**Kick-off: walking, talking toy robot**

We have made parts for other toy firms for years. This robot will be the first toy under our own name, for children from five up who like machines that visibly work. It walks on two legs, speaks, flashes lights and puffs smoke from its head. There are no memory chips and no software, because the machinery is the selling point.

We expect 100,000 a year at a middle price. Cost matters in every piece, though not at the expense of a working toy. Most of it should come off our own lines, and each sub-assembly must be testable before it goes in.

**Size and mass**
- With its arms hanging it fits a carton 420 mm high, 240 mm wide and 210 mm deep inside.
- No more than 1.5 kg with batteries.

**Performance**
- It walks at 40 mm/s or more on a smooth floor with fresh batteries.
- It speaks a phrase of at least 3 s again and again. The phrase must be understood 2 m away, and its pitch must not sag as the batteries fade.
- Head and arms can be posed, and stay put while it walks.
- The box will say 6 V and 5.5 W with everything running.
- Three hours of play from one set of ordinary shop batteries, changed without tools.

**Rough use**
- It stays up on an 8° slope, whichever way it faces.
- A child will hold the legs while it runs, and will push a foot with up to 50 N at any point of the step. Neither may break or bend anything.
- No moving gap may let in a 5 mm rod and then close on it.
- A battery put in backwards does no harm.
- Running on after the smoke has run out must be safe.
- EN 71 and EN IEC 62115 apply.

Processes and suppliers are open.

**Design reasoning**

**Two legs that never leave the floor**

The first choice is how he walks. If he lifts his feet, his weight must first move over the standing foot. With legs 68 mm apart, the inner wheels of a foot begin 20 mm from his middle, so a tall body would have to rock at least that far at every step. On an 8° slope that is asking for a fall. I let both feet stay down and shuffle. Each sole hides four wheels. A ratchet lets the rear pair roll forwards only, so the foot that is pushed back grips while the other rolls ahead.

One crankshaft with two cranks half a turn apart swings the legs. Each crank pin has a throw of 3 mm and works in a slot 20.8 mm from the hip, which gives asin(3/20.8) = 8.3° each way. With 100 mm from hip to ankle, one turn gains 4 × 100 × 3/20.8 = 58 mm. Legs 50 mm longer would gain more, but would make him about 430 mm high, over the carton's 420. A second link of equal length, 24 mm ahead of the hip, keeps each sole level.

The ratchet has 12 teeth on a wheel of 10 mm radius, so a foot may slip back 2π × 10/12 = 5.2 mm before it catches. At 60 rpm that leaves between 47 and 58 mm/s. The roller has 0.35 mm of play between crank pin and slot, which is 1.7 mm at the foot. The hip rod's 0.3 mm of play in its bores costs about as much again, and the crankshaft's 0.15 mm another 0.7 mm. Each leg loses all three in its push, so the worst case is about 39 mm/s.

**Where the weight goes**

Everything running takes 0.4 A for walking, 0.25 A for smoke, 0.14 A for the voice and 0.12 A for the lamps, together 0.91 A or 5.5 W at 6 V. AA cells give perhaps 1.5 Ah at that current, which is 1.6 hours. C cells should give about 4 Ah, or 4.4 hours. D cells would add nearly 300 g. My mass budget is 1.22 kg, but the drawn parts add up nearer 1.34 kg, so D cells would pass 1.5 kg. It is four C cells.

In the legs the cells would sit low, but their wires would flex at every step. I put them in the back, lying crosswise, four high. Stacked two deep they would add 27 mm to a depth of 189 mm and miss the carton. The backpack is their door. It hinges at the top, and a turn latch holds its lower edge. Ribs stop a reversed cell 0.6 mm short of the plus plate.

The price is weight at the back, so he tips backwards first. I put the centre of mass about 175 mm up, so every 3 mm of wheelbase is worth 1°. The rear axle therefore goes 31 mm behind the ankle, in wells inside the heel.

**The drive and a child's hands**

He weighs 13 N. Rolling at a tenth of that costs 1.3 N × 58 mm/2π = 12 mN·m at the crank. Lifting him 1 mm in every other quarter turn costs about 8, and the smoke pump 3.7 N × 3 mm = 11. With friction in the plain bearings I allow 0.1 N·m in all. At 60 rpm that is 0.63 W, against 0.4 A × 6 V = 2.4 W drawn, so motor and train together may lose nearly three quarters. A pinion on a crown gear and three spur stages give 3 × 3.5 × 3.5 × 3.5 = 128.6:1. The gears are moulded acetal, the three in the middle on 2 mm steel shafts.

When the legs are held, a dog clutch on the crankshaft slips at about 0.25 N·m. It cannot help at dead centre, where a push on the foot goes straight through the crank. There 50 N at the ankle becomes 50 × 100/20.8 = 240 N at the crank pin and about 280 N on the hip rod, 13.9 mm outside its bearing. In a 4 mm rod that is 620 MPa, so rods and crankshaft are hardened. A 3 mm rod would see 1,470 MPa.

Inside each plastic leg a 1.5 mm stamped steel lever carries this load. At the hip it is about 13 mm wide and sees some 120 MPa. A brass roller runs in its slot.

**Arms and head**

A motor at each shoulder would need its own reduction and clutch, and the 5.5 W are already spent. So a child poses him. Each shoulder, and the neck, is a hollow moulded journal, 24 mm across, on which the torso halves squeeze a greased O-ring. That should give about 0.3 N·m. The gun arm needs 0.08 kg × 9.81 × 0.065 m = 0.05 N·m. Stops limit the turn to 140°, which saves the wires inside.

**A voice without a chip**

A moulded record carries the phrase. Driving it from the walking motor would save a motor, but the pitch would waver with each step. It gets its own small motor, a rubber belt and a governor. That motor needs 2.2 V, so it still has room when the cells are down to 4 V.

The speech fills the groove from 22 to 13.5 mm radius at 0.5 mm pitch. That is 17 turns, or 3.4 s at 300 rpm. Through the tone arm and a bar, the needle presses on a 50 mm film cone in the chest, which has slots on both sides of it. To repeat, the record's spindle turns a cam once in 5 × 5 = 25 turns. Its lobe pushes the record 2 mm off the needle, and a spring takes the tone arm back to the start.

**Smoke**

A 1.5 W element heats a wick in a closed cup of glass-filled nylon, and a bellows worked by the right crank blows a puff through it at each turn. Run dry, the cup sheds its heat from about 2,000 mm². At 10 W/m²K that is 75 K above the room, or about 100 °C. Nylon stands this. ABS softens at about 95 °C, so the helmet's bosses that carry the cup must stay cooler than it. A self-resetting cut-out, cemented to the cup's lid beside one of these bosses, switches the element off at 75 °C.

**Making and assembling him**

At 100,000 a year every plastic piece earns a mould and every sheet piece a die. The shells are ABS with 1.8 mm walls and 1° of draft, split so that nearly all come from straight-pull tools. The torso parts into front and back, and the arms and legs into inner and outer halves. Visor and record are polystyrene, and the rear tyres are rubber. Motors, cells, lamps, switch, cut-out, O-rings, clips and screws are bought.

The rear torso serves as the assembly tray. The contacts and the board go in first, then the finished drive with its legs, the arms and the head. The front torso, with the voice unit and switch, closes it with five screws. Each unit with wires has its own plug, no two alike, and can be tested on the bench. The chest's wires have a service loop, so that it can lie open beside the back. Four gussets stand the upper body on the gearbox, so that the screws don't carry a hard landing.

**Check against the brief**

The model doesn't yet have four changes called for below: the finer ratchet, the steel crank pins, the guard between shin and instep, and the fuller lips in the hip openings.

- **Carton:** met, at 381 × 211 × 189 mm with the arms hanging.
- **Mass:** met, at 1.34 kg by the heavier count.
- **Supply:** 6 V, met by four cells of 1.5 V. The 5.5 W rests on my 0.4 A for walking, which must be measured under load.
- **Speed:** 39 to 58 mm/s on paper, so missed at the lower end. The ratchet needs finer teeth, with a pawl to match: 16 of them would give back 2.6 mm/s. To be tested, with the motor's speed under load.
- **Speech:** 3.4 s, met. Clarity at 2 m is to be tested, as is the pitch, which I expect to hold within 2%.
- **Poses:** six times the arm's own moment on paper. The ring's friction is to be tested.
- **Play time:** about 4.4 hours expected, to be tested. Cells change without tools, met.
- **Slope:** I estimate 9.1° backwards in mid-stride, with both arms back and all play taken up, and about half a degree less at the ends of a stride, where the feet stand staggered. Sideways and forwards there is more. To be tested.
- **Held legs:** the clutch's slip torque is to be tested.
- **50 N on a foot:** to be tested. At 620 MPa the rods hold if they are hardened to class 10.9, which yields at about 900 MPa, but no class is specified yet. The crank pins are acetal, 4.6 mm thick. There 240 N × 1.6 mm gives 40 MPa before the notch at the sharp root is counted, and acetal yields at about 65 MPa, so they must become steel. The pressure on the rods' ABS bearings is still to be worked out. The thinner rail beside the lever's slot is only 2.4 mm wide and comes to about 270 MPa, which may be over the yield of plain DC01 sheet. The levers are therefore stamped from HC420LA, which yields at 400 MPa or more, at some extra cost.
- **Finger gaps:** missed. The hip openings are drawn to stay under 5 mm, though by only 0.1 to 0.2 mm, which the legs' play can use up. Worse, the gap between shin and instep opens beyond 5 mm and closes to about 1 mm at every stride. I traded that for a free ankle. It needs a guard before EN 71 can be claimed, and the legs need fuller lips in the hip openings, which must stay under 5 mm with all play taken up. Still to be worked out are a guard that follows the ankle through 8.3° each way without making a new trap, and how far the lips can grow at front, back and side before they touch the torso.
- **Reversed cell:** met by the ribs.
- **Dry smoke unit:** to be tested. One switch runs everything, and at 100 °C the cup could soften the bosses that carry it. The cut-out on its lid opens at 75 °C, give or take 5 K. That is 80 °C at the latest, which leaves 15 K for hotter spots. In long play it may interrupt the smoke.
- **EN 71 and EN IEC 62115:** EN 71 is missed while the finger gaps stay open. The rest is to be tested.
- **Own lines:** not shown. We must still list which pieces our own machines can make.
- **Cost:** not costed. The two legs with their feet have the most pieces, 25 each, so I would look there first.

design.py (build123d, millimetres) builds the pieces and their assembly, and ends with product, the parts list, where each made piece names the folder of its shop programs. Its other words: bodies: what moves as one, the first standing still; joins: how the copies of a body hold; joints: a tree, each at 0 in the pose drawn; stops: copies that meet at the end of a range; loops: pins that close a linkage; couples: gears, screws, belts and cables; followers: pushed along until they touch; rolls: how it runs on the floor; springs: their two ends; cables: drawn only; order: each copy with the way it comes from, and how far; show: about six seconds of the product at work; along: threaded on before the wire is fixed; bends: pressed aside as the other moves; yearly: how many are made in a year; spec: the ratings, loads, sizes and flows of such a product; drives: what moves each axis; tools: tool points with their payload. Part 1 of 4:

FILE: design.py
"""Toby, a walking and talking toy robot. He faces +y; +x is his right."""
import functools
from math import acos, asin, atan2, cos, degrees, hypot, pi, radians, sin, tan

from build123d import *


# An outline is a list of corners (u, v) or (u, v, radius); across "x" these are y and z, across "y" x and z.
def polar(r, angle, centre=(0, 0)):
    return (centre[0] + r * cos(radians(angle)), centre[1] + r * sin(radians(angle)))


def turn(points, angle, to=(0, 0)):
    """Corners turned about the origin, which then moves to a new place."""
    c, s = cos(radians(angle)), sin(radians(angle))
    return [(to[0] + p[0] * c - p[1] * s, to[1] + p[0] * s + p[1] * c, *p[2:]) for p in points]


def rect(u0, u1, v0, v1, radius=0):
    return [(u0, v0, radius), (u1, v0, radius), (u1, v1, radius), (u0, v1, radius)]


def flipped(points):
    return [(-p[0], *p[1:]) for p in reversed(points)]


def both(half):
    """A symmetric outline from its right half."""
    return half + flipped([p for p in half if p[0]])


# ---- Mouldings, screws and fits
WALL, THIN, RIB, DRAFT = 1.8, 1.6, 1.2, 1.0
CEMENT = 0.08  # gap between cemented curved faces
LONG_SCREW, KEEL_SCREW_L = 10, 12  # where more than 2.8 is clamped, so that two diameters still bite
SCREW_D, SCREW_L, PILOT, SCREW_HOLE, BOSS_D = 2.6, 8, 2.05, 2.9, 5.5
WELL_D, WELL_TUBE, SEAT = 6.0, 8.8, 2.0  # a screw well's bore, outside and floor
PEG_D, PEG_HOLE = 3.0, 3.1
MAIN_D, MAIN_HOLE, MAIN_PRESS = 4.0, 4.15, 3.92  # crankshaft and hip rods, hardened: they bear 50 N on a foot with the crank at dead centre
ROD_D, ROD_HOLE, ROD_PRESS = 3.0, 3.15, 2.92  # 3 mm steel wire: running, and pressed into acetal
SHAFT_D, SHAFT_HOLE, SHAFT_PRESS, SHAFT_KNURLED, SHAFT_SEAT = 2.0, 2.12, 1.94, 1.99, 2.04  # 2 mm steel wire likewise, knurled into polystyrene, and trapped
ROD_TIP, SHAFT_TIP, TIP_GRIP = 2.6, 1.7, 0.02  # knurled tips are stepped down, so that their crests (0.15 over) pass every running bore; the step is the stop
CLIP_GROOVE, CLIP_D, CLIP_T, CLIP_PLAY = 3.2, 7, 0.6, 0.05  # DIN 6799 on 4 mm
LAND = 7  # of a bore in acetal, which needs no draft

# ---- Pose, in degrees
HEAD_TURN, RIGHT_ARM, LEFT_ARM, CRANK_TURN = -21, 8, -20, -60

# ---- Journals of neck and shoulders
JOURNAL_D, JOURNAL_L, JOURNAL_BORE, JOURNAL_SCREW = 24, 5.3, 10.4, 7.8
JOURNAL_GAP, JOURNAL_WALL, JOURNAL_HOLE = 1.6, 3.4, 26.5  # the torso's wall slides into a groove 0.45 wider than itself
JOURNAL_STEPS = [(31, 1.45, 20), (26.2, 3.1, 0.6)]  # thrust collar and running land: diameter, height, draft
RING_CORD, RING_AT = 1.5, 4.1  # the torso's halves close on a greased O-ring 24 x 1.5 and squeeze it by a sixth: about 0.3 N m, six times an arm's own moment
RETAINER_R, RETAINER_LUG, RETAINER_T = 16.5, 21, 3.0
SWING, STOP_ANGLE = 70, 10  # half of the free turn, half of the stop
ARM_MIDDLE = 30  # an arm's angle in the middle of its swing

# ---- Head, about the middle of the ears
HEAD_Y, HEAD_Z = 2, 327
HELMET_R, HELMET_H, HELMET_HALF, CHIN = 58, 48, 55.5, -38
EAR_BOSS = [(63, 25), (47.8, 32, 3), (46.5, 37.2, 3)]
BEADS, BEAD_W, BEAD_H = (8.1, 11.4), 3.4, 0.9
CREST_HALF, CREST_H, CREST_END = 13, 1.5, 29
GUARD = both([(40, 8), (47.5, 33, 30), (22, 62.5, 44)])  # the bar under the visor
GUARD_TOP, GUARD_BOTTOM = 9, -6.5
BROW_R, WINDOWS = 41, [(66, 48), (40, 21), (119, 21)]  # windows: first angle and span
VISOR, VISOR_T = both([(44.6, 0.6), (42, 21.5, 20), (33, 34, 6)]), 1.5
CHEEK_R, CHEEK_AT, CHEEK_ANGLE = 9.5, 49, 30
COLLAR_BOTTOM = -42.5
COLLAR = [(0, -22), (41, -22), (40, -39.5, 4), (35, COLLAR_BOTTOM, 4), (0, COLLAR_BOTTOM)]
JAW_BLOCK, JAW_BOTTOM = rect(-53.5, 53.5, -12, 12, 2.5), -34.5
NECK_AT = (0, -HEAD_Y)
HELMET_SCREWS, HELMET_JOINT = [(29, -15), (-29, -15)], 18
MOUTH, MOUTH_PEGS = both([(12, 39.5, 3), (16, 55, 3)]), [(8, 45), (-8, 45)]
BAND_HALF, BAND_T, BAND_PAD_T, BAND_PAD = 11, 2.2, 4, (24, 46)
BAND_LUG = rect(50.5, 57, 25, 33, 0.8)
STUD_X, STUD_D, TALL_STUD, LOW_STUD, STUD_SLOPE = 33, 12, 51, 47.5, 20
EAR_R, FIN_R, FIN_ROOT, EAR_OUT, FINS = 21.5, 20.8, 19.2, 67.5, 4
EAR_SPIGOT = 17.4
COVER_HALF, COVER_OUT = 12.5, 73.5
COVER_ROWS = [(HELMET_HALF + 0.5, -26, 7.2), (66, -25.8, 7), (68.5, -23.2, 6.6), (COVER_OUT, -17.5, -5)]  # x, bottom, top
LAMP_AT, LAMP_D, LAMP_TOP, LAMP_POCKET = (0, 24), 6, 4, (7.6, 1.4)  # an O-ring 6 x 1 grips the bulb
SMOKE_FLANGE, SMOKE_GLAND = 2.2, (19.5, 0.75)  # for an O-ring 17 x 1, squeezed by a quarter
SMOKE_AT, SMOKE_HOLE, SMOKE_R, SMOKE_EARS = (0, -21), 3.5, 10, 15.5
SMOKE_LID, SMOKE_DEPTH, CHIMNEY_TOP, AIR_AT = 27, 16, 41, (0, 5)
HEATER_AT, HEATER_PINS, HEATER_PIN_D, WICK, WADDING_T, SPILL_COLLAR = (0, -3), 3, 1.2, (-5.5, -11), 4, 4  # the wadding holds 0.6 ml, and a fill is five drops
CUTOUT, CUTOUT_T = rect(-12.2, -4.7, -8, 12), 3.8  # on the lid, between the element and one of the bosses that carry the cup
CUTOUT_TAILS = [(x, CUTOUT[0][1], THIN + CUTOUT_T / 2) for x in (-6.5, -10.4)]  # where its two wires leave it

# ---- Torso. Its halves part at y = 0; a plan is the right half of a section, from the seam outward
HIP_BOTTOM, HIP_TOP, CHEST_TOP, SHOULDER_TOP = 108, 150, 251, 277
SHOULDER_Z, BARREL_R, BARREL_END = 241, 27, 69
NECK_R, NECK_TOP = 30.5, HEAD_Z + COLLAR_BOTTOM - JOURNAL_GAP
WAIST, CHEST = 54.5, 57.2
HIP_PLAN = {-1: lambda w: [(w + 0.1, 6), (w - 0.8, -43, 15)], 1: lambda w: [(w + 0.1, -6), (w - 0.6, 30, 30), (30, 51, 30)]}
HIP_ROWS = [(HIP_BOTTOM - 2, 55.4), (HIP_TOP + 2, 57.6)]  # z, half width
TRUNK_PLAN = {-1: lambda w, d: [(w + 0.1, 6), (w - 0.4, -d + 17, 20), (46, -d, 3)], 1: lambda w, d: [(w + 0.1, -6), (w - 0.5, d - 34, 26), (33, d - 8, 30), (0, d, 60)]}
TRUNK_ROWS = {-1: [(138, WAIST, 37), (188, WAIST, 37), (203, CHEST, 37), (255, CHEST, 33)], 1: [(138, WAIST - 3, 46), (153, WAIST, 61), (188, WAIST, 61), (203, CHEST, 61), (255, CHEST, 62)]}  # z, half width, depth
SHOULDER_BLOCK, SHOULDER_DEPTH = both([(58.7, 255), (58.7, 274), (56, SHOULDER_TOP)]), {-1: -23, 1: 25}
YOKE = [(0, 236), (53, 236), (53, 257, 6), (43, 269.5, 10), (25, 276), (0, 276)]
BACK_PLATE, BACK_Y, RAIL_Y = rect(-48.2, 48.2, 135.5, 272.5), -40, -42
LOW_PLATE, LOW_PLATE_Y = both([(47.4, 136.2), (47.4, 198), (36, 204)]), -44.5
DECK, DECK_Y = rect(-35.8, 35.8, 132.8, 276.6), -48
BAY_HALF, BAY_Z, BAY_RIM, BAY_FLOOR, BAY_WALL = 28.6, 190, -53, -26, 2.2
CELL_D, CELL_L, CELL_PITCH, CELL_Y = 26.2, 50, 26.6, -39.3  # IEC R14, size C
CELL_ROWS, PLUS_SIDE = [BAY_Z + (1.5 - k) * CELL_PITCH for k in range(4)], [1, -1, 1, -1]  # from the top
CELL_STOP, CELL_GUARD, CELL_RIBS = 0.5, 0.6, 6.2  # ribs beside each contact: they stop the cell this far behind its minus end, and keep a reversed one off the plus plate
HINGE_HALF, HINGE_FLOOR, HINGE_AT, PACK_SWING = 26, 265.5, (-44.4, 270.7), 89
HINGE_PIN, HINGE_GRIP, KNUCKLE_HALF, KNUCKLE_R = 3.4, 1.2, 24.1, 3  # wide open, the backpack slides aside and hooks in, one pin after the other; shut, the deck keeps it in the middle
TRIMMER_AT, LATCH_AT, LATCH_Y, LATCH_T = (0, 258.2), (0, 122), -46.3, 3
LATCH_PIP, LATCH_R, LATCH_NOSE = (0, 115.8), 6, 8.3
LATCH_PIVOT, LATCH_GAP, WASHER_T = 5.3, 0.8, 0.5  # an O-ring 5 x 1, squeezed by a fifth, keeps it set
TORSO_SCREWS = [(s * x, z) for x, z in ((53, 268), (52, 209)) for s in (1, -1)]
KEEL_SCREW, KEEL_HALF, KEEL_BOTTOM, KEEL_END, KEEL_GAP = (0, 110.5), 10, 105, {-1: -42, 1: 14}, 1.5
COMB_AT, COMB_SLOT = (-42, 190), 1.2  # keeps the wires out of the left crank
# The legs' openings leave gaps of under 5 through the whole stride, too narrow for a child's finger
LEG_OPENING = {-1: [(12, 1), (52.6, 1), (52.1, -28), (50.4, -32.9), (19, -32.9), (12.5, -29.4)], 1: [(12, -1), (52.6, -1), (52.3, 17), (51.2, 27), (49, 29.4), (19, 29.4), (12.5, 26.2)]}
SADDLE_RIBS, SADDLE_END, SADDLE_TOP = (6, 12), -6, 243  # the upper body stands on the gearbox with these
HIP_RIBS, BELT_PEG, BELT_PEG_D = (123, 134), (-3, 174), 4
BOARD_SIZE, BOARD_T, BOARD_Y, BOARD_Z, BOARD_HOLES = (62, 26), 1.6, -34, 260.3, [(27, -8.5), (-27, -8.5)]
BOARD_SCREWS = [(x, BOARD_Z + z) for x, z in BOARD_HOLES]
# One plug for each sub-assembly, no two alike: place on the board, JST series, number of pins
SOCKETS = {"chest": ((20.5, 0.5), "XH", 4), "drive": ((14, 8), "PH", 4), "head": ((0, 8), "PH", 5), "gun": ((-15, 8), "PH", 2), "battery": ((-23, 0.5), "XH", 2)}
SOCKET_PITCH = {"PH": 2, "XH": 2.5}
SWITCH_Z, SWITCH_Y, SWITCH_EARS, SWITCH_THROW = 132, 41.5, 14, 4
CHEST_PLATE, SLOT_X, SLOT_ROWS = rect(-27, 27, 178, 248, 3), 36, (184, 189, 194, 199, 212, 217, 222, 227)
BELT_PLAN = [(48.6, -39.5), (57.3, -31, 2), (56.5, 27.9, 28), (34.3, 55, 32), (0, 63.4, 62)]  # parted under the arms, for straight-pull moulds
BELT_FOOT = rect(-32.7, -31.3, 175, 186)  # a rib by which the tip of each end is cemented to the back
BELT_STUDS, BUCKLE_PEGS = [(23, 161), (36, 163)], [(18, 160), (-18, 160)]
BELT_T, BELT_SIDE, BELT_EYE, BELT_EYE_OUT = 2.2, [(-45, 172), (70, 148.5), (70, 168), (-45, 193.5)], (-23, 178.3), 58.4
# Battery contacts: straight lengths and the bend after each, from the solder tag over the bay's rim
CONTACT_T, CONTACT_W, CONTACT_R, CONTACT_SEAT, CONTACT_GRIP = 0.3, 9, 0.6, 30.42, 0.05
TAG_L = 35.5  # the tag stands 6 free of the bay's floor, where the iron reaches it
MINUS_LEGS = [(TAG_L, 90), (0.5, 90), (2.8, -19), (15.7, 45), (3.5, 0)]
MINUS_FREE = 7.5  # degrees: 3.4 N and 400 MPa on the longest cell, 490 MPa at the stop
PLUS_LEGS, PLUS_X = [(TAG_L, 90), (0.5, 90), (2.8, -16), (5.5, 16), (9, 0)], 26.8  # its face; a rib backs it

# ---- Backpack
PACK_EDGE, PACK_BOTTOM, PACK_TOP, PACK_HALF, PACK_FACE = -42.3, 130.8, 265.8, 35, -80
PACK_SIDE = [(-36, 118), (-62, 122), (PACK_FACE, 142.5), (PACK_FACE, 200), (-77, 203), (-77, 243, 28), (-55, 263), (-36, 266)]
TANK_X, TANK_Y = 25.5, -73.5
TANK_ROWS = [(178, 15), (188, 15), (189.5, 13), (198, 13), (207, 15.3), (236, 15.3), (237, 14), (246, 14), (246.8, 13.3), (252.5, 11.3), (258, 14.3), (268, 14.6)]  # z, radius
TANK_ROOM = [(178, 13), (185.5, 13), (188, 11.2), (199, 11.2), (208, 13.3), (234, 13.3), (237, 12), (245, 11.7), (252.5, 9.3), (258.6, 12.4), (268, 12.7)]
TANK_BOTTOM, STRAP, STRAP_PLAN = 180, (195.2, 210), both([(43.5, -36), (42, -90.5, 16)])
WING, WING_PLAN, WING_GROOVES = (196, 246.6), both([(50.5, -36), (49.5, -64, 1), (46, -71, 1)]), (212, 230.4)
TOP_WING_PLAN, LOW_WING_PLAN, LOW_WING = both([(48.7, -36), (48.3, -52.5), (44, -57.5)]), both([(47.7, -36), (47.3, -53), (43, -58)]), (136, 203)
WING_RIBS, PACK_RIB_PITCH, PACK_HOLE_D = (161, 167, 173), 3.8, 10.4
PANEL_X, PANEL_Z, PANEL_SQUARE = 27.6, (147.5, 173), 10.4
LATCH_FRAME = 14.5, 118.5  # half width, bottom

# ---- Arms, about the shoulder axis in the plane of their seam; the right one is drawn
ARM_X = 78
ARM_FACE = BARREL_END + JOURNAL_GAP - ARM_X
DOME_R, DOME_H, DOME_EDGE, DOME_BOTTOM, HUB_D, HUB_AT, HUB_H = 27.5, 25, 20, -28, 13, (0, 4), 27.5
SHOULDER_SIDE = both([(19.5, DOME_BOTTOM), (DOME_R, -17), (DOME_R, DOME_R, 27.3)])
SHOULDER_BAND, SHOULDER_BAND_X = both([(22.8, -27.6), (32.5, -13, 16), (32.5, 32, 32)]), (-7, 6)
UPPER_ARM, UPPER_ARM_H, ELBOW_Z = rect(-16.5, 16.5, -62, -20, 2.5), {1: 14, -1: -8}, -53.5
SLEEVE_HALF, SLEEVE_OUT, SLEEVE_RIBS, PLATE_T, PLATE_PEGS = 19.8, 17.2, 6, 3, [(8, -41), (-8, -41)]
ELBOW_BEND, CUFF_AT, ELBOW_BOSS = 40, (21, -85.5), (-7, -64)
forearm = lambda corners: turn(corners, ELBOW_BEND, CUFF_AT)  # across the forearm, and up it
FOREARM = [(-21, ELBOW_Z, 4), (-21.5, -65.5, 4), *forearm([(-18, 3, 30), (-17, -12, 4), (17, -12, 4), (18, 8, 30)]), (26.5, ELBOW_Z, 4)]
FOREARM_H, CUFF_H, FIST_H = {1: 18, -1: -15}, {1: 18.3, -1: -17}, {1: 18, -1: -15.5}
FOREARM_RIB = forearm([(-20.8, 2), (-15, 2), (-15, 37), (-19, 37), (-22, 34)])
FOREARM_PLATE, FOREARM_PLATE_H = [(2, -57, 1.8), (1, -67, 2), (15, -85, 1.8), (29, -73, 1.8), (20, -57, 2)], 1.2
CUFF, FIST = forearm(rect(-21, 21, -4, 3, 3)), forearm([(-23, -2, 11), (-25, -45, 13), (23, -46, 13), (25, -2, 11)])
THUMB, THUMB_H = forearm(rect(2, 17, -33, -5, 7)), -18
FINGERS, GRIP, FIST_SEAM = (-11, 0, 11), (-36, -24), -30
ARM_SCREWS = [(0, 20.2), (0, -20.2), (3, -64), *forearm([(-6, -24)])]  # two tie the halves at the journal
ARM_RIBS = 11.2  # from the journal's axis
GUN_BODY = [(25.3, -17, 2), (25.3, -36, 1), (28, -42, 2), (26, -53, 1), (48, -53, 1), (48, -27, 1), (52, -21, 1), (52, -17, 1)]
GUN_HALF, GUN_AXIS, MUZZLE_R, MUZZLE = 7.5, 39.5, 14, (-52, -57)
LENS_BASE, LENS_TIP, LENS_L = 12.6, 7, 12

# ---- Legs, about the hip in the plane of their seam
LEG_X, HIP, LEG_L, LINK_SPAN, LINK_T = 34, (-15, 123), 100, 24, 1.5
LEG_TOP, KNEE_BOSS, ROLL, ROLL_R, ROLL_H = -10.5, (15, -42.5), (40.4, -70.6), 9, 24
LEG_FRONT = {"outer": [(13.8, 0), (13.8, -15), (20, -27, 20), (20, -65), (28, -100), (28, -115)], "inner": [(21, 0), (21, -65), (28, -100), (28, -115)]}  # x, z
LEG_BACK_EDGE = [(-33, -87.5), (-15, -60), (-15, LEG_TOP)]
LEG_FRONT_EDGE = [(41, LEG_TOP), (41, -22), (49, -31), (49, -39), (40, -50), (40, -73)]
LEG_LIP_H = {"outer": (13.4, 0.3), "inner": (17.6, 1.8)}  # a lip fills the front of the opening while the leg is back: its height, and how far its end is drawn in
leg_lip = lambda thicker, drawn_in: [(39.4 - thicker, -16), (40.9 - drawn_in, -16), (42.3 - drawn_in, -5, 0.6), (40.4 - thicker, -5, 0.6)]
LEG_ARCH = [(28, -73.5), (15, -80, 16), (8, -LEG_L - 7.5, 7), (-5, -LEG_L - 7.5, 7)]
LEG_CHAMFER = [(0, 0, 0), (15, 0.3, 0.3), (29, 9, 8)]  # x, and how far back and front are drawn in
SPUR = [(-10, -51), (-15, -54.5), (-22, -60.5), (-26.5, -61), (-30, -68), (-28.8, -69.7), (-39, -85), (-38, -88.5), (-10, -88.5)]
SPUR_ROOM, SPUR_H = [(0, -48), (-15, -56), (-25, -62), (-28.6, -70), (-38.8, -85), (-38.8, -99), (0, -99)], 16.5
ARCH_BEAD = [(36, -73), (28, -73), (15.4, -79.6, 16), (10.5, -96), (6.5, -94), (11.5, -76.5, 18), (27, -68.5, 10), (36, -66)]
SHIN_PANEL, SHIN_RIBS = [(6, -45), (15.5, -27), (37, -27), (37, -64), (16.5, -64)], 7
KNEE_D, KNEE_H, ANKLE_D, ANKLE_OUT, ANKLE_SEAT, HIP_EYE_H = 15, 24, 16, 30.5, 27, 13.8
CRANK_AT, THROW, CRANK_PIN = (-3, 140), 3, 4.6
ROLLER_D, ROLLER_BORE, ROLLER_L, ROLLER_FLANGE = 6.4, 4.75, 3.6, (8.4, 0.5)  # on the crank pin; its flange lies between crank and lever
SLOT_ANGLE, SLOT_R = degrees(atan2(CRANK_AT[1] - HIP[1], CRANK_AT[0] - HIP[0])), hypot(CRANK_AT[0] - HIP[0], CRANK_AT[1] - HIP[1])
LEVER = [(-5, -LEG_L - 4.6, 4.4), (4.6, -LEG_L - 4.6, 4.4), (19.6, -42.5, 6), (8, 0, 6), *turn([(SLOT_R + 9.1, -6, 5.6), (SLOT_R + 9.1, 6, 5.6)], SLOT_ANGLE), (-5, 1.5, 5)]
LINK = both([(4, -LEG_L - 4, 3.9), (4, 4 - LEG_L, 6), (3.6, 9 - LEG_L), (3.6, -9), (4.4, -4, 6), (4.4, 4.4, 4.2)])

# ---- Feet, about the floor under the ankle
ANKLE_H, SOLE, SOLE_BOTTOM, SOLE_TOP, RIM_TOP = 23.65, rect(-28, 28, -47, 73, 22), 1.5, 9, 14.5
BUMPER_END, BUMPER_TOP, BUMPER_RAMP = -27, 20.5, -5
HEEL_ROWS = [(12, -41, 14.5, 24), (24, -37.5, 13.5, 22.5), (42, -27, 11, 19)]  # z, back, its half width, full half width
TOE_Y, TOE_R, TOE_TOP, INSTEP, INSTEP_TOP, SCOOP = 44, 23.5, 31, rect(-21.5, 21.5, -18, 49, 13), 42, (44.2, 47)
AXLES, WHEEL_R, WHEEL_W, TYRE_T = (-31, 49), 10, 6, 2  # the rear axle lies far back in the heel, behind the weight of the cells
FOOT_SCREWS, FOOT_PILOTS = [(0, -41), (0, 41)], (12, 18.5)  # places, and the depth of each pilot
WHEEL_ROOM = 0.8  # round each rear wheel, in a well inside the heel
FRAME_T, FRAME_R, FRAME_HALF, FRAME_Z, FRAME_TAIL = 0.8, 0.6, 7, 5.3, (4.5, -44.2)
FRAME_SIDE = [(55, 14.5, 2), (40, 14.5, 3), (28, 28, 3), (-4, 28, 3), (-36, 14.5, 2)]  # y, z along the top of a flange
FRAME_WINDOW = rect(-3, 3, AXLES[0] - 6.5, AXLES[0] + 6.5, 1)
WHEEL_X = FRAME_HALF + FRAME_T + 0.3
RATCHET_R, RATCHET_ROOT, RATCHET_TEETH, RATCHET_W, PAWL_AT, HOOK_ANGLE = 6.3, 5, 12, 4, (-17.5, 16.5), 100
PAWL_STOP, PAWL_LIFT = (-27, 22.2), 10.6  # a rib over the pawl, and the angle at which they meet; the teeth lift it by 5
AXLE_HOLE, ANKLE_TIP = 3.25, 7  # the holes pass the knurl in the axle's middle
HEAD_D, HEAD_H, FOOT_PIN_L, NUT_T = 5.4, 1.2, 19, 1.0

# ---- Gearbox. Gears are (teeth, shift); the motor turns 128.6 times for each turn of the crank
MODULE, BACKLASH = 0.5, 0.05
PINION, CROWN, SMALL, WHEEL, LAST, CRANK_GEAR = (10, 0.3), 30, (12, 0.3), (42, -0.3), (16, 0.2), (56, -0.2)
apart = lambda a, b: MODULE * (a[0] + b[0]) / 2
THIRD_WAY, SECOND_WAY, CROWN_WAY = 62, 75, 165
THIRD_AT = polar(apart(LAST, CRANK_GEAR), THIRD_WAY, CRANK_AT)
SECOND_AT = polar(apart(SMALL, WHEEL), SECOND_WAY, THIRD_AT)
CROWN_AT = polar(apart(SMALL, WHEEL), CROWN_WAY, SECOND_AT)
BOX_BACK, BOX_TOP = -20.5, 217
BOX = [(BOX_BACK, 117.8, 4), (33.5, 117.8, 4), (33.5, 149, 6), (22.5, 160, 4), (22.5, 203, 4), (9, 205, 2), (9, BOX_TOP, 3), (BOX_BACK, BOX_TOP, 4)]
BOX_IN, BOX_BEARING, HUB_END, HUB_R, SHAFT_HALF = 14, 19.9, 13.8, 2.3, 16
BOX_OUT = BOX_IN + THIN
GEAR_START = {CROWN_AT: 3.3, SECOND_AT: 7.3, THIRD_AT: 1.9}  # x of each gear's left face
BOX_SCREWS, BOX_EAR, BOX_EAR_Y = [(26, 125.3), (-13, 160), (15, 194)], (20.5, 200), -14
FRONT_ROD, CRANKSHAFT_HALF = (HIP[0] + LINK_SPAN, HIP[1]), 30
HIP_CLIP, LINK_CLIP, ROD_END = LEG_X + HIP_EYE_H + 0.1, LEG_X + LINK_T / 2 + 0.2, 2.5  # where the rods' grooves begin, and what stands beyond
FLAT_AT, FLAT_L = 1.5, 7  # both ends of the crankshaft have a flat on the same side, which sets the cranks half a turn apart
MOTOR_D, MOTOR_FLATS, MOTOR_L, MOTOR_SHAFT, PINION_L = 20, 15, 25, 9.5, 4  # 130 can motor
MOTOR_Z, MOTOR_TAGS = CROWN_AT[1] + 6.2 + MOTOR_SHAFT, [(1.6, -7), (-1.6, -7)]
DOGS, DOG_R, DOG_H, CLUTCH_FACE, CRANK_GEAR_W = 6, 4.7, 0.9, 5.5, 3.5
CLUTCH_SPRING = dict(wire=0.8, outer=6.6, active_coils=5, free_length=12.6, fitted_length=9)  # the dogs start to ride at 0.2 N m and slip at 0.25; 0.2 of length alters that by 5%
CLUTCH_COLLAR, CLUTCH_WASHER = (6.4, 11, 12.5), 0.8  # the hub is pressed against this collar on the shaft: diameter, from, to
CLUTCH_CLIP = CLUTCH_FACE - CRANK_GEAR_W - CLUTCH_SPRING["fitted_length"] - CLUTCH_WASHER
ECCENTRIC_R, ECCENTRIC_X, ECCENTRIC_TURN = 8, (28.8, 32.4), -85  # it lags the crank pin by this angle
PUMP_AT, PUMP_X, PADDLE_T = (22, 152), (22.2, 32.2), 2.6
PADDLE_Z = CRANK_AT[1] - THROW + ECCENTRIC_R  # at the bottom of its stroke of 6, which gives a puff of 0.8 cm3
BELLOWS_AT, BELLOWS_R, BELLOWS_ROOT, BELLOWS_FOLDS, BELLOWS_WALL = (26.6, CRANK_AT[0]), 8.3, 5, 6, 0.25
BELLOWS_FOOT, BELLOWS_L, BELLOWS_NECK = PADDLE_Z + PADDLE_T, 28.4, (10, 6.4)  # the neck is wider than the parison, and lets the spring in
CAP_Z, CAP_T, CAP_STEM, SPOUT = BELLOWS_FOOT + BELLOWS_L + BELLOWS_NECK[1], 1.5, 8, [(5.4, 7), (4.2, 12)]  # spout: diameter and height in the shelf, and in the hose
SHELF_Z = CAP_Z + CAP_T
PLUG_D, PLUG_L = BELLOWS_NECK[0] - 2 * BELLOWS_WALL + 0.08, 5  # the cap's plug seals in the neck
BARB_AT, BARB_H, BARB_W, BARB_FLANK, BARB_PLAY = 3, 0.3, 0.6, 0.5, 0.1  # its barb, this far under the rim, snaps into a bead of the neck, which the spring pulls on
PUMP_SPRING = dict(wire=0.5, outer=7.4, active_coils=8, free_length=36.5, fitted_length=CAP_Z - CAP_STEM - BELLOWS_FOOT - BELLOWS_WALL)  # 2.3 to 3.7 N: it draws the folds out again
LEAF_T, LEAF_R, LEAF_W, LEAF_L, LEAF_TAG, LEAF_X, LEAF_Y, LEAF_Z = 0.3, 0.6, 5, 36, 7, -29.8, (5.5, 7), 169
LEAF_TAB, LEAF_HOLE, LEAF_PEGS, LEAF_PEG_D = (8, 14), 7.7, (3, 12.4), 1.6  # two pegs set each leaf to 0.6 degrees; the screw between them only holds it
LEAF_ROOT = 1  # radius of the corners between blade and tab, where the blade flexes at each stride
LEAF_TAB_X = LEAF_W / 2 + 1 + LEAF_R  # from the middle of the blade to the tab's inner face

# ---- Voice unit, in x and z about the record's spindle
# A spring presses the record against the needle, and the needle against a bar on the cone's apex. The record's own spindle turns a cam once in 25 turns:
# the needle plays for 21.5 of them, of which the groove needs 20; then the lobe pushes the record back, and the tone arm springs to the start.
VOICE_Z, VOICE_BACK, VOICE_RIM, VOICE_JOINT = 216, 23.5, 31, 36
VOICE_CASE = [(-17, -52, 4), (17, -52, 4), (18, -35, 3), (39, -27, 6), (37, 10, 20), (18, 34.5, 18), (-18, 34.5, 18), (-33, 13, 20), (-44, -28, 9), (-35, -40, 6), (-18, -38, 3)]
VOICE_EARS, VOICE_SCREWS = [(31, 26), (-29.5, 26), (27, -37)], [(11, -46.5), (-11, -46.5), (0, 30.6)]
VOICE_MOTOR, PULLEY_R, DRUM_R, DRIVE_BELT, BELT_Y = (-29, -27), 2.2, 23, 1.2, 28.2
PULLEY_Y, PULLEY_W, PULLEY_RIM, PULLEY_HUB = BELT_Y + DRIVE_BELT / 2, 4.8, 4, 3
PULLEY_GROOVE = (1.6, 2.6)  # wide at floor and rim; it guides the belt while the record slides
RECORD_R, RECORD_BACK, RECORD_FACE, RECORD_HUB, RECORD_LIFT = 26, 27.5, 33.4, (29.7, 34.2), 2
GROOVE_OUTER, GROOVE_INNER, GROOVE_PITCH, GROOVE_W = 24, 13, 0.5, 0.3  # the speech lies between radii of 22 and 13.5
SPINDLE_BACK, SPINDLE_TIP, SPINDLE_COLLAR, SPINDLE_WASHER, SPINDLE_BEARING = 11.6, 40.2, (3.8, 0.8), 0.3, (10.5, 21)
RECORD_SEAT = RECORD_HUB[0] - SPINDLE_COLLAR[1] - SPINDLE_WASHER
RECORD_SPRING = dict(wire=0.3, outer=3.9, active_coils=10, free_length=10.2, fitted_length=RECORD_SEAT - SPINDLE_BEARING[1])  # 0.45 N on the needle, all along the groove
IDLER, CAM_WHEEL, CAM_TRACK, CAM_WAY = (50, -0.3), (60, -0.3), 12, 60
IDLER_WAY = CAM_WAY + degrees(acos((apart(PINION, IDLER) ** 2 + CAM_TRACK**2 - apart(SMALL, CAM_WHEEL) ** 2) / (2 * apart(PINION, IDLER) * CAM_TRACK)))
IDLER_AT, CAM_AT = polar(apart(PINION, IDLER), IDLER_WAY), polar(CAM_TRACK, CAM_WAY)
CAM_REST, CAM_LOBE, CAM_W = 0.8, (-6.2, -0.2, 1.9, 6.2), 2.4  # the gap over the spindle's tip; where the lobe rises, crests and falls; its width
VOICE_PIN_L, VOICE_PIN_RUN, VOICE_PIN_HEAD, VOICE_GEARS = 13, 7.7, 3.8, 35.6  # the gears' pins stand in the lid, their heads at this y
TONE_PIVOT, NEEDLE_START, NEEDLE_D, TONE_TOP = (29, -18), (0, -23), 1, 38.2
TONE_L, TONE_SWING, TONE_PLAYS = hypot(NEEDLE_START[0] - TONE_PIVOT[0], NEEDLE_START[1] - TONE_PIVOT[1]), 21, 19.6
TONE_ANGLE = degrees(atan2(NEEDLE_START[1] - TONE_PIVOT[1], NEEDLE_START[0] - TONE_PIVOT[0]))
# The tone arm's return spring, about its pivot with the arm at 0: 0.6 to 0.9 N mm, which is 0.03 N at the needle
RETURN_WIRE, RETURN_R, RETURN_PITCH, RETURN_START, RETURN_WRAP, RETURN_PRELOAD = 0.3, 3.2, 2, 132, 1969, 46
RETURN_LEGS, RETURN_HOOK, RETURN_PEG = (8.5, 7.9), (0.6, 1.2), (8.5, 75)  # lengths; bend radius and tip; radius and angle
RETURN_TIP = (9, TONE_TOP - 0.6, -1.65)  # where it bears on the arm
CONE_AT, CONE_Y, BAR_HALF = (0, (NEEDLE_START[1] - GROOVE_INNER) / 2), 41.4, 7.5  # the apex lies over the middle of the needle's way
CONE_R, CONE_FREE, CONE_SLOPE, CONE_FLAT, CONE_H, CONE_T = 25, 23, 13, 4, 4.5, 0.3  # its flat brim springs between slope and lid, at about 10 N/mm
LID_Y, LID_FRONT = CONE_Y + CONE_H + CONE_T, 50


# ---- Features
def across(axis, level):
    return {"x": Plane.YZ.offset(level), "y": Plane.XZ.offset(-level), "z": Plane.XY.offset(level)}[axis]


def outline(corners, inset=0.0):
    """The sketch through the corners, drawn in by inset."""
    points = [Vector(c[0], c[1]) for c in corners]
    hand = 1 if sum(a.cross(b).Z for a, b in zip(points, points[1:] + points[:1])) > 0 else -1
    bends = []
    for k, (p, corner) in enumerate(zip(points, corners)):
        a, b = (p - points[k - 1]).normalized(), (points[(k + 1) % len(points)] - p).normalized()
        angle = atan2(a.cross(b).Z, a.dot(b))
        left = Vector(-a.Y - b.Y, a.X + b.X).normalized()
        p += left * (hand * inset / cos(angle / 2))
        if len(corner) > 2 and corner[2]:
            r = max(corner[2] - inset * hand * (1 if angle > 0 else -1), 0.25)
            run, bulge = r * abs(tan(angle / 2)), r / cos(angle / 2) - r
            bends.append((p - a * run, p + left * (bulge if angle > 0 else -bulge), p + b * run))
        else:
            bends.append((p,))
    edges = []
    for bend, following in zip(bends, bends[1:] + bends[:1]):
        if len(bend) > 1:
            edges.append(Edge.make_three_point_arc(*bend))
        if (following[0] - bend[-1]).length > 1e-6:
            edges.append(Edge.make_line(bend[-1], following[0]))
    return Wire(edges)


def stack(axis, sections):
    """A ruled loft through sections (level, corners, inset)."""
    loft = Solid.make_loft([across(axis, level) * outline(corners, inset) for level, corners, inset in sections], ruled=True)
    flat = lambda f: f.geom_type == GeomType.BSPLINE and f.is_planar and all(e.length - (e @ 1 - e @ 0).length < 1e-6 for e in f.edges())
    return Solid(Shell([Face(Wire([Edge.make_line(e @ 0, e @ 1) for e in f.edges()])) if flat(f) else f for f in loft.faces()]))


def pad(axis, corners, start, end, inset=0.0, edge=0.0, draft=DRAFT):
    """A drafted extrusion that narrows from start to end, where its edge is rounded. With inset: the room under a wall that thick."""
    end -= inset if end > start else -inset
    if not draft:
        solid = Solid.extrude(Face(across(axis, start) * outline(corners, inset)), across(axis, end).origin - across(axis, start).origin)
    else:
        solid = stack(axis, [(start, corners, inset), (end, corners, inset + abs(end - start) * tan(radians(draft)))])
    if edge - inset > 0.2:
        solid = solid.fillet(edge - inset, solid.faces().sort_by(Axis((0, 0, 0), across(axis, 1).origin))[-1 if end > start else 0].edges())
    return solid


def turned(axis, profile, at=(0, 0), inset=0.0, start=0, arc=360):
    """A revolve of corners (radius, level); start is an angle from the first of the two axes across."""
    plane = across(axis, 0)
    spindle = Axis(plane.from_local_coords(at), plane.z_dir)
    sign = -1 if axis == "y" else 1
    corners = [(r or -inset, sign * level, *rest) for r, level, *rest in profile]
    sketch = Plane(spindle.position, x_dir=plane.x_dir, z_dir=-plane.y_dir) * Face(outline(corners, inset))
    return Solid.revolve(sketch.rotate(spindle, start), arc, spindle)


def post(axis, at, d, start, end, draft=0.6):
    """A pin or bore, d across at start, that narrows toward end (or widens, with a negative draft)."""
    return turned(axis, [(0, start), (d / 2, start), (d / 2 - abs(end - start) * tan(radians(draft)), end), (0, end)], at)


def hole(axis, at, d, start, end, lead=0.0):
    """A cored pin hole, with a lead-in at start."""
    way = 1 if end > start else -1
    mouth = [(d / 2 + lead, start), (d / 2, start + way * lead)] if lead else [(d / 2, start)]
    return turned(axis, [(0, start), *mouth, (d / 2, end), (0, end)], at)


def boss(axis, at, top, root):
    return post(axis, at, BOSS_D, top, root, -0.6)


def pilot(axis, at, top, depth):
    """The drafted hole for a tapping screw, with a lead-in."""
    way = 1 if depth > 0 else -1
    tip = PILOT / 2 - abs(depth) * tan(radians(0.6))
    return turned(axis, [(0, top), (PILOT / 2 + 0.3, top), (PILOT / 2, top + 0.3 * way), (tip, top + depth), (0, top + depth)], at)


def bearing(axis, at, d, start, end, land=2.8):
    """A long hole for a shaft: true to size along its land, then opening with draft to a lead-in."""
    way = 1 if end > start else -1
    wide = d / 2 + (abs(end - start) - land) * tan(radians(0.6))
    return turned(axis, [(0, start), (d / 2, start), (d / 2, start + land * way), (wide, end - 0.3 * way), (wide + 0.3, end), (0, end)], at)


def tip_hole(axis, at, d, tip, start, end):
    """Takes a pin's knurled tip; the pin's step seats in its lead-in."""
    return hole(axis, at, tip - TIP_GRIP, start, end, (d - tip + TIP_GRIP) / 2)


def well_tube(axis, at, seam, root):
    """The tube of a screw well; it reaches 1 past the seam, to take the tip of the boss."""
    return post(axis, at, WELL_TUBE, seam - (1 if root > seam else -1), root, -0.6)


def well_bore(axis, at, seam, root, socket=1):
    way = 1 if root > seam else -1
    wide = WELL_D / 2 + abs(root - seam) * tan(radians(0.6))
    mouth = [(0, seam - way * socket), (BOSS_D / 2 + 0.3, seam - way * socket), (BOSS_D / 2 + 0.1, seam)] if socket else [(0, seam)]
    return turned(axis, [*mouth, (SCREW_HOLE / 2, seam), (SCREW_HOLE / 2, seam + way * SEAT), (WELL_D / 2, seam + way * SEAT), (wide, root), (0, root)], at)


def union(*solids):
    return solids[0].fuse(*solids[1:]) if len(solids) > 1 else solids[0]


def common(solid, limit):
    found = solid.intersect(limit).solids()
    return found[0] if len(found) == 1 else Compound(found)


def cut(*tools):
    add(list(tools), mode=Mode.SUBTRACT)


def pair(solid):
    return [solid, solid.mirror(Plane.YZ)]


def journal(axis, at, face, way, inset=0.0):
    """The hollow stub on which head and arms turn; it points along way from face, and steps down to the seat of its friction ring."""
    stub = post(axis, at, JOURNAL_D - 2 * inset, face - way * 2 * WALL, face + way * (JOURNAL_L - inset), 0.6 if inset else 0)
    return stub if inset else union(stub, *(post(axis, at, d, face + way * height, face - way, -draft) for d, height, draft in JOURNAL_STEPS))


def journal_pegs(at, angle):
    return journal_screws(at, angle + 90)


def journal_screws(at, angle):
    return [polar(JOURNAL_SCREW, angle + side, at) for side in (90, -90)]


# ---- Head
def squashed(solid):
    """The helmet is lower than it is deep."""
    return solid.transform_geometry(Matrix([[1, 0, 0, 0], [0, 1, 0, 0], [0, 0, HELMET_H / HELMET_R, 0], [0, 0, 0, 1]]))


@functools.cache
def ball(inset, side=1):
    return spun(helmet_profile(inset), side)


def helmet_profile(inset):
    """Half the helmet's section through the ears."""
    crown, bosses = Face(Wire.make_circle(HELMET_R - inset * 1.1)), Face(outline(both([(EAR_BOSS[0][0], -5), *EAR_BOSS]), inset * 1.1))
    return within(within(crown, -50, 50).fuse(within(bosses, -HELMET_HALF - 1, HELMET_HALF + 1)).clean(), -70, 70)


def within(face, x0, x1):
    return face.intersect(Face(outline(rect(x0, x1, 0, 70)))).face()


def spun(face, side=1):
    return squashed(Solid.revolve(face.rotate(Axis.X, -90 * side), 360, Axis.X))


def helmet_half(inset, side, *more):
    """The skin above or below the seam."""
    limit = pad("z", rect(-HELMET_HALF, HELMET_HALF, -80, 80), 0, 60 if side > 0 else CHIN, inset)
    guard = pad("z", GUARD, -side, GUARD_TOP if side > 0 else GUARD_BOTTOM, inset)
    return common(union(ball(inset, side), guard, *more), limit)


def strip_over(x, width, height, start, arc):
    """A strip that stands proud of the helmet and runs over it from back to front."""
    level = lambda at, up: ((HELMET_R**2 - at * at) ** 0.5 + up, at)
    flank = 0.6 * height
    ridge = [level(x - width / 2 + flank, height), level(x + width / 2 - flank, height)]
    crown = [(*level(x, height + 0.2), 40)] if width > 10 else []
    profile = [level(x - width / 2 - 0.3, -0.6), ridge[0], *crown, ridge[1], level(x + width / 2 + 0.3, -0.6), level(x, -1.2)]
    return squashed(turned("x", profile, start=start, arc=arc))


def beads(start, arc):
    return [strip_over(s * x, BEAD_W - 0.8, BEAD_H, start, arc) for x in BEADS for s in (1, -1)]


def ear_spigots(side):
    disc = turned("x", [(0, HELMET_HALF - 1), (EAR_SPIGOT + 0.6, HELMET_HALF - 1), (EAR_SPIGOT - 0.6, HELMET_HALF + 3), (0, HELMET_HALF + 3)], start=-90 * side)
    return pair(common(disc, pad("z", rect(0, HELMET_HALF + 1.5, -30, 30), 0, 30 * side)))


SMOKE_SCREWS = [(SMOKE_AT[0] + s * SMOKE_EARS, SMOKE_AT[1]) for s in (1, -1)]


def make_helmet_top():
    with BuildPart() as top:
        crest = common(strip_over(0, 2 * CREST_HALF, CREST_H, 50, 40), pad("z", rect(-20, 20, BAND_HALF + 0.2, CREST_END), 30, 60, draft=3))
        add(helmet_half(0, 1, *beads(103, 82), crest))
        add(ear_spigots(1))
        bosses = [boss("z", at, HELMET_JOINT, 50) for at in HELMET_SCREWS] + [boss("z", at, SMOKE_LID, 50) for at in SMOKE_SCREWS]
        cut(helmet_half(WALL, 1).cut(*bosses, post("z", SMOKE_AT, 8.8, CHIMNEY_TOP - 2.5, 50, -0.6)))
        cut(hole("z", SMOKE_AT, 6.3, CHIMNEY_TOP - 2.5, CHIMNEY_TOP + 0.2, 0.3))  # takes the chimney, so that no smoke strays into the helmet
        cut(*(pilot("z", at, HELMET_JOINT, 18.5) for at in HELMET_SCREWS), *(pilot("z", at, SMOKE_LID, 13) for at in SMOKE_SCREWS))
        for first, span in WINDOWS:
            brow = polar(BROW_R / cos(radians(span / 2)), first + span / 2)
            window = [polar(BROW_R, first), polar(75, first), polar(75, first + span), polar(BROW_R, first + span), (*brow, BROW_R - 4)]
            cut(pad("z", window, GUARD_TOP + 0.3, 45, draft=-DRAFT))
        cut(hole("z", SMOKE_AT, SMOKE_HOLE, 40, 55), *(hole("z", (s * STUD_X, 0), PEG_HOLE, 30, 55) for s in (1, -1)))
    return top.part


def make_helmet_bottom():
    def skin(inset, *more):
        collar, jaw = turned("z", COLLAR, NECK_AT, inset), pad("z", JAW_BLOCK, -12, JAW_BOTTOM, inset)
        return union(helmet_half(inset, -1, *more), collar, jaw, journal("z", NECK_AT, COLLAR_BOTTOM, -1, inset))

    cheek = [(0, -3), (CHEEK_R, -3), (CHEEK_R - 1.5, -16, 12), (2.5, -25, 3), (0, -25)]
    cheeks = [turned("z", cheek, polar(CHEEK_AT, 90 + s * CHEEK_ANGLE), start=-90) for s in (1, -1)]
    floor, screws = COLLAR_BOTTOM - JOURNAL_L, journal_screws(NECK_AT, -90)
    with BuildPart() as bottom:
        add(skin(0, *beads(175, 52), *cheeks))
        add(ear_spigots(-1))
        holder = post("z", LAMP_AT, LAMP_POCKET[0] + 2 * RIB, LAMP_TOP, -45, -0.6)
        cut(skin(WALL).cut(*(boss("z", at, floor + 8, floor) for at in screws)))
        add([common(tube, Solid.make_box(200, 200, 100, Plane((-100, -100, COLLAR_BOTTOM + 1.5)))) for tube in (holder, *(well_tube("z", at, HELMET_JOINT, -45) for at in HELMET_SCREWS))])
        cut(*(well_bore("z", at, HELMET_JOINT, -46) for at in HELMET_SCREWS))
        cut(hole("z", LAMP_AT, LAMP_POCKET[0], LAMP_TOP, LAMP_TOP - LAMP_POCKET[1], 0.2))
        cut(post("z", LAMP_AT, LAMP_D + 0.3, LAMP_TOP, LAMP_TOP - 7), post("z", LAMP_AT, LAMP_D - 1, LAMP_TOP - 6, COLLAR_BOTTOM + WALL))
        cut(pad("z", rect(-1.8, 1.8, LAMP_AT[1] - 8, LAMP_AT[1]), LAMP_TOP + 1, LAMP_TOP - 16))  # lets the lamp's wires out
        cut(post("z", NECK_AT, JOURNAL_BORE, floor, floor + 9), *(pilot("z", at, floor, 9) for at in screws))
        cut(*(hole("z", at, PEG_HOLE, -40, -20) for at in MOUTH_PEGS), *(hole("z", at, PEG_HOLE, floor, floor + 3, 0.2) for at in journal_pegs(NECK_AT, -90)))
    return bottom.part


def make_visor():
    shell = lambda inset: spun(within(Face(Wire.make_circle(HELMET_R - inset * 1.1)), -70, 70))
    with BuildPart() as visor:
        add(common(shell(WALL + CEMENT), pad("y", VISOR, 18, 60)))
        cut(shell(WALL + CEMENT + VISOR_T))
    return visor.part


def make_mouth():
    with BuildPart() as mouth:
        add(common(ball(-WALL, -1), pad("z", MOUTH, -19, -45)))
        cut(ball(-CEMENT, -1))
        add([common(post("z", at, PEG_D, -40, -26, 0), ball(-0.5, -1)) for at in MOUTH_PEGS])
    return mouth.part


def make_head_band():
    pads = [within(helmet_profile(-BAND_PAD_T), *sorted(s * x for x in BAND_PAD)) for s in (1, -1)]
    lugs = [Face(outline(side(BAND_LUG))) for side in (list, flipped)]
    with BuildPart() as band:
        add(spun(helmet_profile(-BAND_T).fuse(*pads, *lugs).clean().face().cut(helmet_profile(-CEMENT), Face(outline(rect(-70, 70, -1, 20)))).face()))
        add(pad("z", rect(-HELMET_HALF + 0.3, HELMET_HALF - 0.3, -BAND_HALF, BAND_HALF), 16, 60), mode=Mode.INTERSECT)
        cut(*(hole("z", (s * STUD_X, 0), PEG_HOLE, 30, 55) for s in (1, -1)))
    return band.part


def stud(top, ribbed_top=False):
    at = (STUD_X, 0)
    slope = lambda z: pad("y", turn(rect(-20, 20, 0, 20), -STUD_SLOPE, (STUD_X, z)), -10, 10, draft=0)
    with BuildPart() as cap:
        add(post("z", at, STUD_D, 36, 58, DRAFT).cut(slope(top)))
        fillet(cap.faces().sort_by(Axis.Z)[-1].edges(), 1.2)
        cut(post("z", at, STUD_D - 2 * THIN, 36, 56, DRAFT).cut(slope(top - THIN)), ball(-BAND_PAD_T - CEMENT))
        add(post("z", at, PEG_D - 0.1, 37, top - 1, -0.6))
        for k in range(-1, 2) if ribbed_top else ():
            cut(common(pad("z", rect(STUD_X + 2.6 * k - 0.5, STUD_X + 2.6 * k + 0.5, -3.4, 3.4, 0.4), top - 2, top + 3, draft=-DRAFT), slope(top - 0.5)))
    return cap.part


def make_tall_stud():
    return stud(TALL_STUD)


def make_low_stud():
    return stud(LOW_STUD, True)


def ear(side, rim, bore):
    """Half a drum, open toward the helmet, whose drafted face it follows."""
    with BuildPart() as half:
        add(turned("x", [(0, 50), *rim, (0, 72)], start=-90 * side))
        add(pad("z", rect(0, EAR_OUT, -30, 30), 0, 30 * side), mode=Mode.INTERSECT)
        room = turned("x", [(0, 50), (EAR_SPIGOT + 0.3, 50), (EAR_SPIGOT + 0.3, HELMET_HALF + 1.8), (bore, HELMET_HALF + 4), (bore, 72), (0, 72)], start=-90 * side)
        cut(common(room, pad("z", rect(0, EAR_OUT - WALL, -30, 30), 0, 30 * side)))
        cut(pad("z", rect(0, HELMET_HALF, -40, 40), 0, 30 * side))
    return half.part


def make_ear_dome():
    return ear(1, [(EAR_R, 50), (EAR_R, EAR_OUT - 1.6, 2), (EAR_R - 3, 72)], EAR_R - 2.4)


def make_ear_fins():
    pitch = (EAR_OUT - HELMET_HALF - 1) / FINS
    fins = [p for k in range(FINS) for x in [HELMET_HALF + 0.5 + k * pitch] for p in ((FIN_ROOT, x + 0.2), (FIN_R, x + 0.7, 0.6), (FIN_R, x + pitch - 0.7, 0.6), (FIN_ROOT, x + pitch - 0.2))]
    return ear(-1, [(FIN_ROOT, 50), *fins, (FIN_ROOT, 72)], EAR_SPIGOT + 0.4)

def make_ear_cover():
    def skin(inset):
        rows = [(x - inset * (x > EAR_OUT), rect(-COVER_HALF + (x - HELMET_HALF) * 0.02, COVER_HALF - (x - HELMET_HALF) * 0.02, low, high), inset) for x, low, high in COVER_ROWS]
        return stack("x", rows)

    (x0, _, z0), (x1, _, z1) = COVER_ROWS[-2:]
    drum = common(post("x", (0, 0), 2 * EAR_R, 50, 72, DRAFT), pad("x", rect(-30, 30, -30, 30), 50, 75, draft=0))
    face = pad("y", [(50, -30), (EAR_OUT - 30 * tan(radians(DRAFT)), -30), (EAR_OUT, 0), (EAR_OUT - 30 * tan(radians(DRAFT)), 30), (50, 30)], -30, 30, draft=0)
    with BuildPart() as cover:
        add(skin(0))
        cut(skin(THIN), common(drum, face))
        cut(pad("x", rect(-11, 11, -16.5, -6, 0.8), COVER_OUT + 1, COVER_OUT - 0.3))  # takes the label
        for k in range(4):
            x, z = x0 + (x1 - x0) * (k + 1) / 5, z0 + (z1 - z0) * (k + 1) / 5
            cut(pad("x", rect(-7, 7, z - 0.6, z + 0.6, 0.4), x + 2, x - 0.6))
    return cover.part


def smoke_flange(z0, z1):
    return pad("z", both([(0, -SMOKE_R - 3.2, SMOKE_R), (SMOKE_EARS + 3.5, -3.4, 3), (SMOKE_EARS + 3.5, 3.4, 3), (0, SMOKE_R + 3.2, SMOKE_R)]), z0, z1)


def make_smoke_chamber():
    with BuildPart() as cup:
        add([smoke_flange(0, -SMOKE_FLANGE), post("z", (0, 0), 2 * SMOKE_R, 0, -SMOKE_DEPTH, DRAFT)])
        cut(post("z", (0, 0), 2 * (SMOKE_R - THIN), 0, THIN - SMOKE_DEPTH, DRAFT), hole("z", (0, 0), SMOKE_GLAND[0], 0, -SMOKE_GLAND[1]))
        add([post("z", AIR_AT, 4.2, THIN - SMOKE_DEPTH, -5), post("z", AIR_AT, 4, -SMOKE_DEPTH, -SMOKE_DEPTH - 6)])  # the standpipe ends high over the wadding
        cut(post("z", AIR_AT, 1.7, -SMOKE_DEPTH - 6, 0, -0.6), *(hole("z", (s * SMOKE_EARS, 0), SCREW_HOLE, 1, -3) for s in (1, -1)))
    return cup.part


def make_smoke_lid():
    with BuildPart() as lid:
        add([smoke_flange(0, THIN), post("z", (0, 0), 6.4, 0, CHIMNEY_TOP - SMOKE_LID + THIN)])
        add(post("z", (0, 0), 2 * (SMOKE_R - THIN) - 0.1, 0, -1.5, 3))
        cut(post("z", (0, 0), 2 * (SMOKE_R - THIN - RIB), -2, 0))
        add(post("z", (0, 0), SMOKE_HOLE + 2, 0, -SPILL_COLLAR))  # head down, 0.7 ml can lie round this collar
        cut(post("z", (0, 0), SMOKE_HOLE, -SPILL_COLLAR, 20), *(hole("z", (HEATER_AT[0] + s * HEATER_PINS, HEATER_AT[1]), HEATER_PIN_D + CEMENT, -1, 3) for s in (1, -1)))
        cut(*(hole("z", (s * SMOKE_EARS, 0), SCREW_HOLE, 3, -1) for s in (1, -1)))
    return lid.part


# ---- Torso
def slab(z0, z1, start, end, inset=0.0, draft=DRAFT):
    """Gives draft to the top and bottom of what it trims."""
    return pad("y", rect(-99, 99, z0, z1), start, end, inset, draft=draft)


def trunk(side, inset):
    return stack("z", [(z, both(TRUNK_PLAN[side](w, d)), inset) for z, w, d in TRUNK_ROWS[side]])


def torso_blocks(side, inset):
    far = side * 70
    hips = common(stack("z", [(z, both(HIP_PLAN[side](w)), inset) for z, w in HIP_ROWS]), slab(HIP_BOTTOM, HIP_TOP, 0, far, inset))
    keel = pad("y", rect(-KEEL_HALF, KEEL_HALF, KEEL_BOTTOM, KEEL_SCREW[1] + 6), 0, KEEL_END[side], inset, draft=0.6)
    chest = common(trunk(side, inset), slab(100, CHEST_TOP, 0, far, inset))
    barrel = turned("x", rect(0, BARREL_R - inset, -80, 80), (0, SHOULDER_Z), start=90 + 90 * side)
    thicker = (JOURNAL_WALL - WALL) * (inset > 0)
    barrel = common(barrel, pad("y", rect(thicker - BARREL_END, BARREL_END - thicker, 200, 280), 0, far, inset, draft=0.6))
    neck = common(turned("z", rect(0, NECK_R - inset, 262, 290), start=-90 * side), slab(250, NECK_TOP - thicker, 0, far, inset, 0.6))
    blocks = [hips, keel, chest, barrel, neck, pad("y", SHOULDER_BLOCK, 0, SHOULDER_DEPTH[side], inset)]
    if side > 0:
        return [*blocks, common(turned("z", YOKE, inset=inset, start=-90), slab(230, 280, 0, far))]
    return [*blocks, *(pad("y", plate, 0, y, inset) for plate, y in ((BACK_PLATE, BACK_Y), (LOW_PLATE, LOW_PLATE_Y), (DECK, DECK_Y)))]


def hip_ribs(side):
    """Two ribs across the seam, which join in a block behind it."""
    spans = [(z, z) for z in HIP_RIBS] if side > 0 else [HIP_RIBS]
    return [rib for low, high in spans for rib in pair(pad("y", rect(55.2, 59, low - 2, high + 2), 0, side * 9.5, draft=4))]


def journal_seat(axis, at, face):
    """A bore with chamfered edges, eased at the seam so that the closing halves don't nip the friction ring."""
    r, inner, up = JOURNAL_HOLE / 2, face - JOURNAL_WALL, axis == "z"
    bore = turned(axis, [(0, inner - 0.5), (r + 0.8, inner - 0.5), (r, inner + 0.3), (r, face - 0.4), (r + 0.9, face + 0.5), (0, face + 0.5)], at)
    eased = turn(both([(r - 2, -6), (r + 0.5, 0), (r - 2, 6)]), 0 if up else 90, at)
    return [bore, pad(axis, eased, inner - 0.5, face + 0.5, draft=0)]


def torso_openings(side):
    return [
        *pair(pad("z", LEG_OPENING[side], HIP_BOTTOM - 3, HIP_BOTTOM + 4, draft=0)),
        *(each for tool in journal_seat("x", (0, SHOULDER_Z), BARREL_END) for each in pair(tool)),
        *journal_seat("z", (0, 0), NECK_TOP),
        pad("y", rect(-5.2, 5.2, KEEL_BOTTOM + 1.6, KEEL_SCREW[1] + 6), 0, side * KEEL_GAP),  # takes the gearbox's foot
    ]


def bay(grow):
    return rect(-BAY_HALF - grow, BAY_HALF + grow, CELL_ROWS[-1] - CELL_PITCH / 2 - 0.5 - grow, CELL_ROWS[0] + CELL_PITCH / 2 + 0.5 + grow, 1 + grow)


def saddle(x):
    """A rib down the back of the gearbox, and a gusset that stands on its top."""
    seat = BOX_TOP - (x - 0.7) * tan(radians(DRAFT))
    gusset = stack("y", [(y, rect(x - w, x + w, seat + rise, top), 0) for y, w, rise, top in ((BAY_FLOOR, 0.85, -0.1, SADDLE_TOP), (SADDLE_END, 0.62, 0.1, BOX_TOP + 4))])
    return pair(gusset) + pair(pad("y", rect(x - 0.6, x + 0.6, CELL_ROWS[-1] - 10, BOX_TOP + 2), BOX_BACK - 0.1, BAY_FLOOR, draft=-0.6))


def cell_seats(plus, z):
    """Ribs in the bay at both ends of one cell, whose plus end lies on that side."""
    def rib(side, reach, at, top):
        rows = [(BAY_FLOOR + 0.5, reach - 0.2, 0.8), (top, reach, 0.6), (top - 0.8 * (BAY_HALF - reach), BAY_HALF + 0.1, 0.55)]
        return stack("y", [(y, rect(*sorted((side * x, side * (BAY_HALF + 0.6))), at - w, at + w), 0) for y, x, w in rows])

    beside = [z + s * CELL_RIBS for s in (1, -1)]
    stops = [rib(-plus, CELL_L - PLUS_X + CELL_STOP + 0.1, at, CELL_Y - 6) for at in beside]
    return [*stops, *(rib(plus, PLUS_X - CELL_GUARD, at, CELL_Y - 6) for at in beside), rib(plus, PLUS_X + CONTACT_T + 0.1, z, CELL_Y - 3)]


def cell_mark(plus, z):
    """The outline of a cell, sunk in the bay's floor."""
    half = [(-12, 6), (11, 6), (11, 2.5), (13, 2.5)]
    return pad("y", [(plus * x, z + up) for x, up in half + [(x, -up) for x, up in half[::-1]]], BAY_FLOOR - 0.1, BAY_FLOOR + 0.3, draft=8)


def stop_ribs(end, wall_r, section):
    """Two ribs behind a journal, on which the ends of the retainer's lug land."""
    near, depth = RETAINER_R + 0.6, JOURNAL_L - JOURNAL_GAP + RETAINER_T
    rows = [(r, (r - near) * 0.02, min(r, RETAINER_LUG) * tan(radians(STOP_ANGLE)) + max(r - RETAINER_LUG, 0) * 0.02) for r in (near, RETAINER_LUG, wall_r)]
    return [stack("y", [(-r, section((end - depth - draft, end), sorted((s * (1.8 - draft), s * flank))), 0) for r, draft, flank in rows]) for s in (1, -1)]
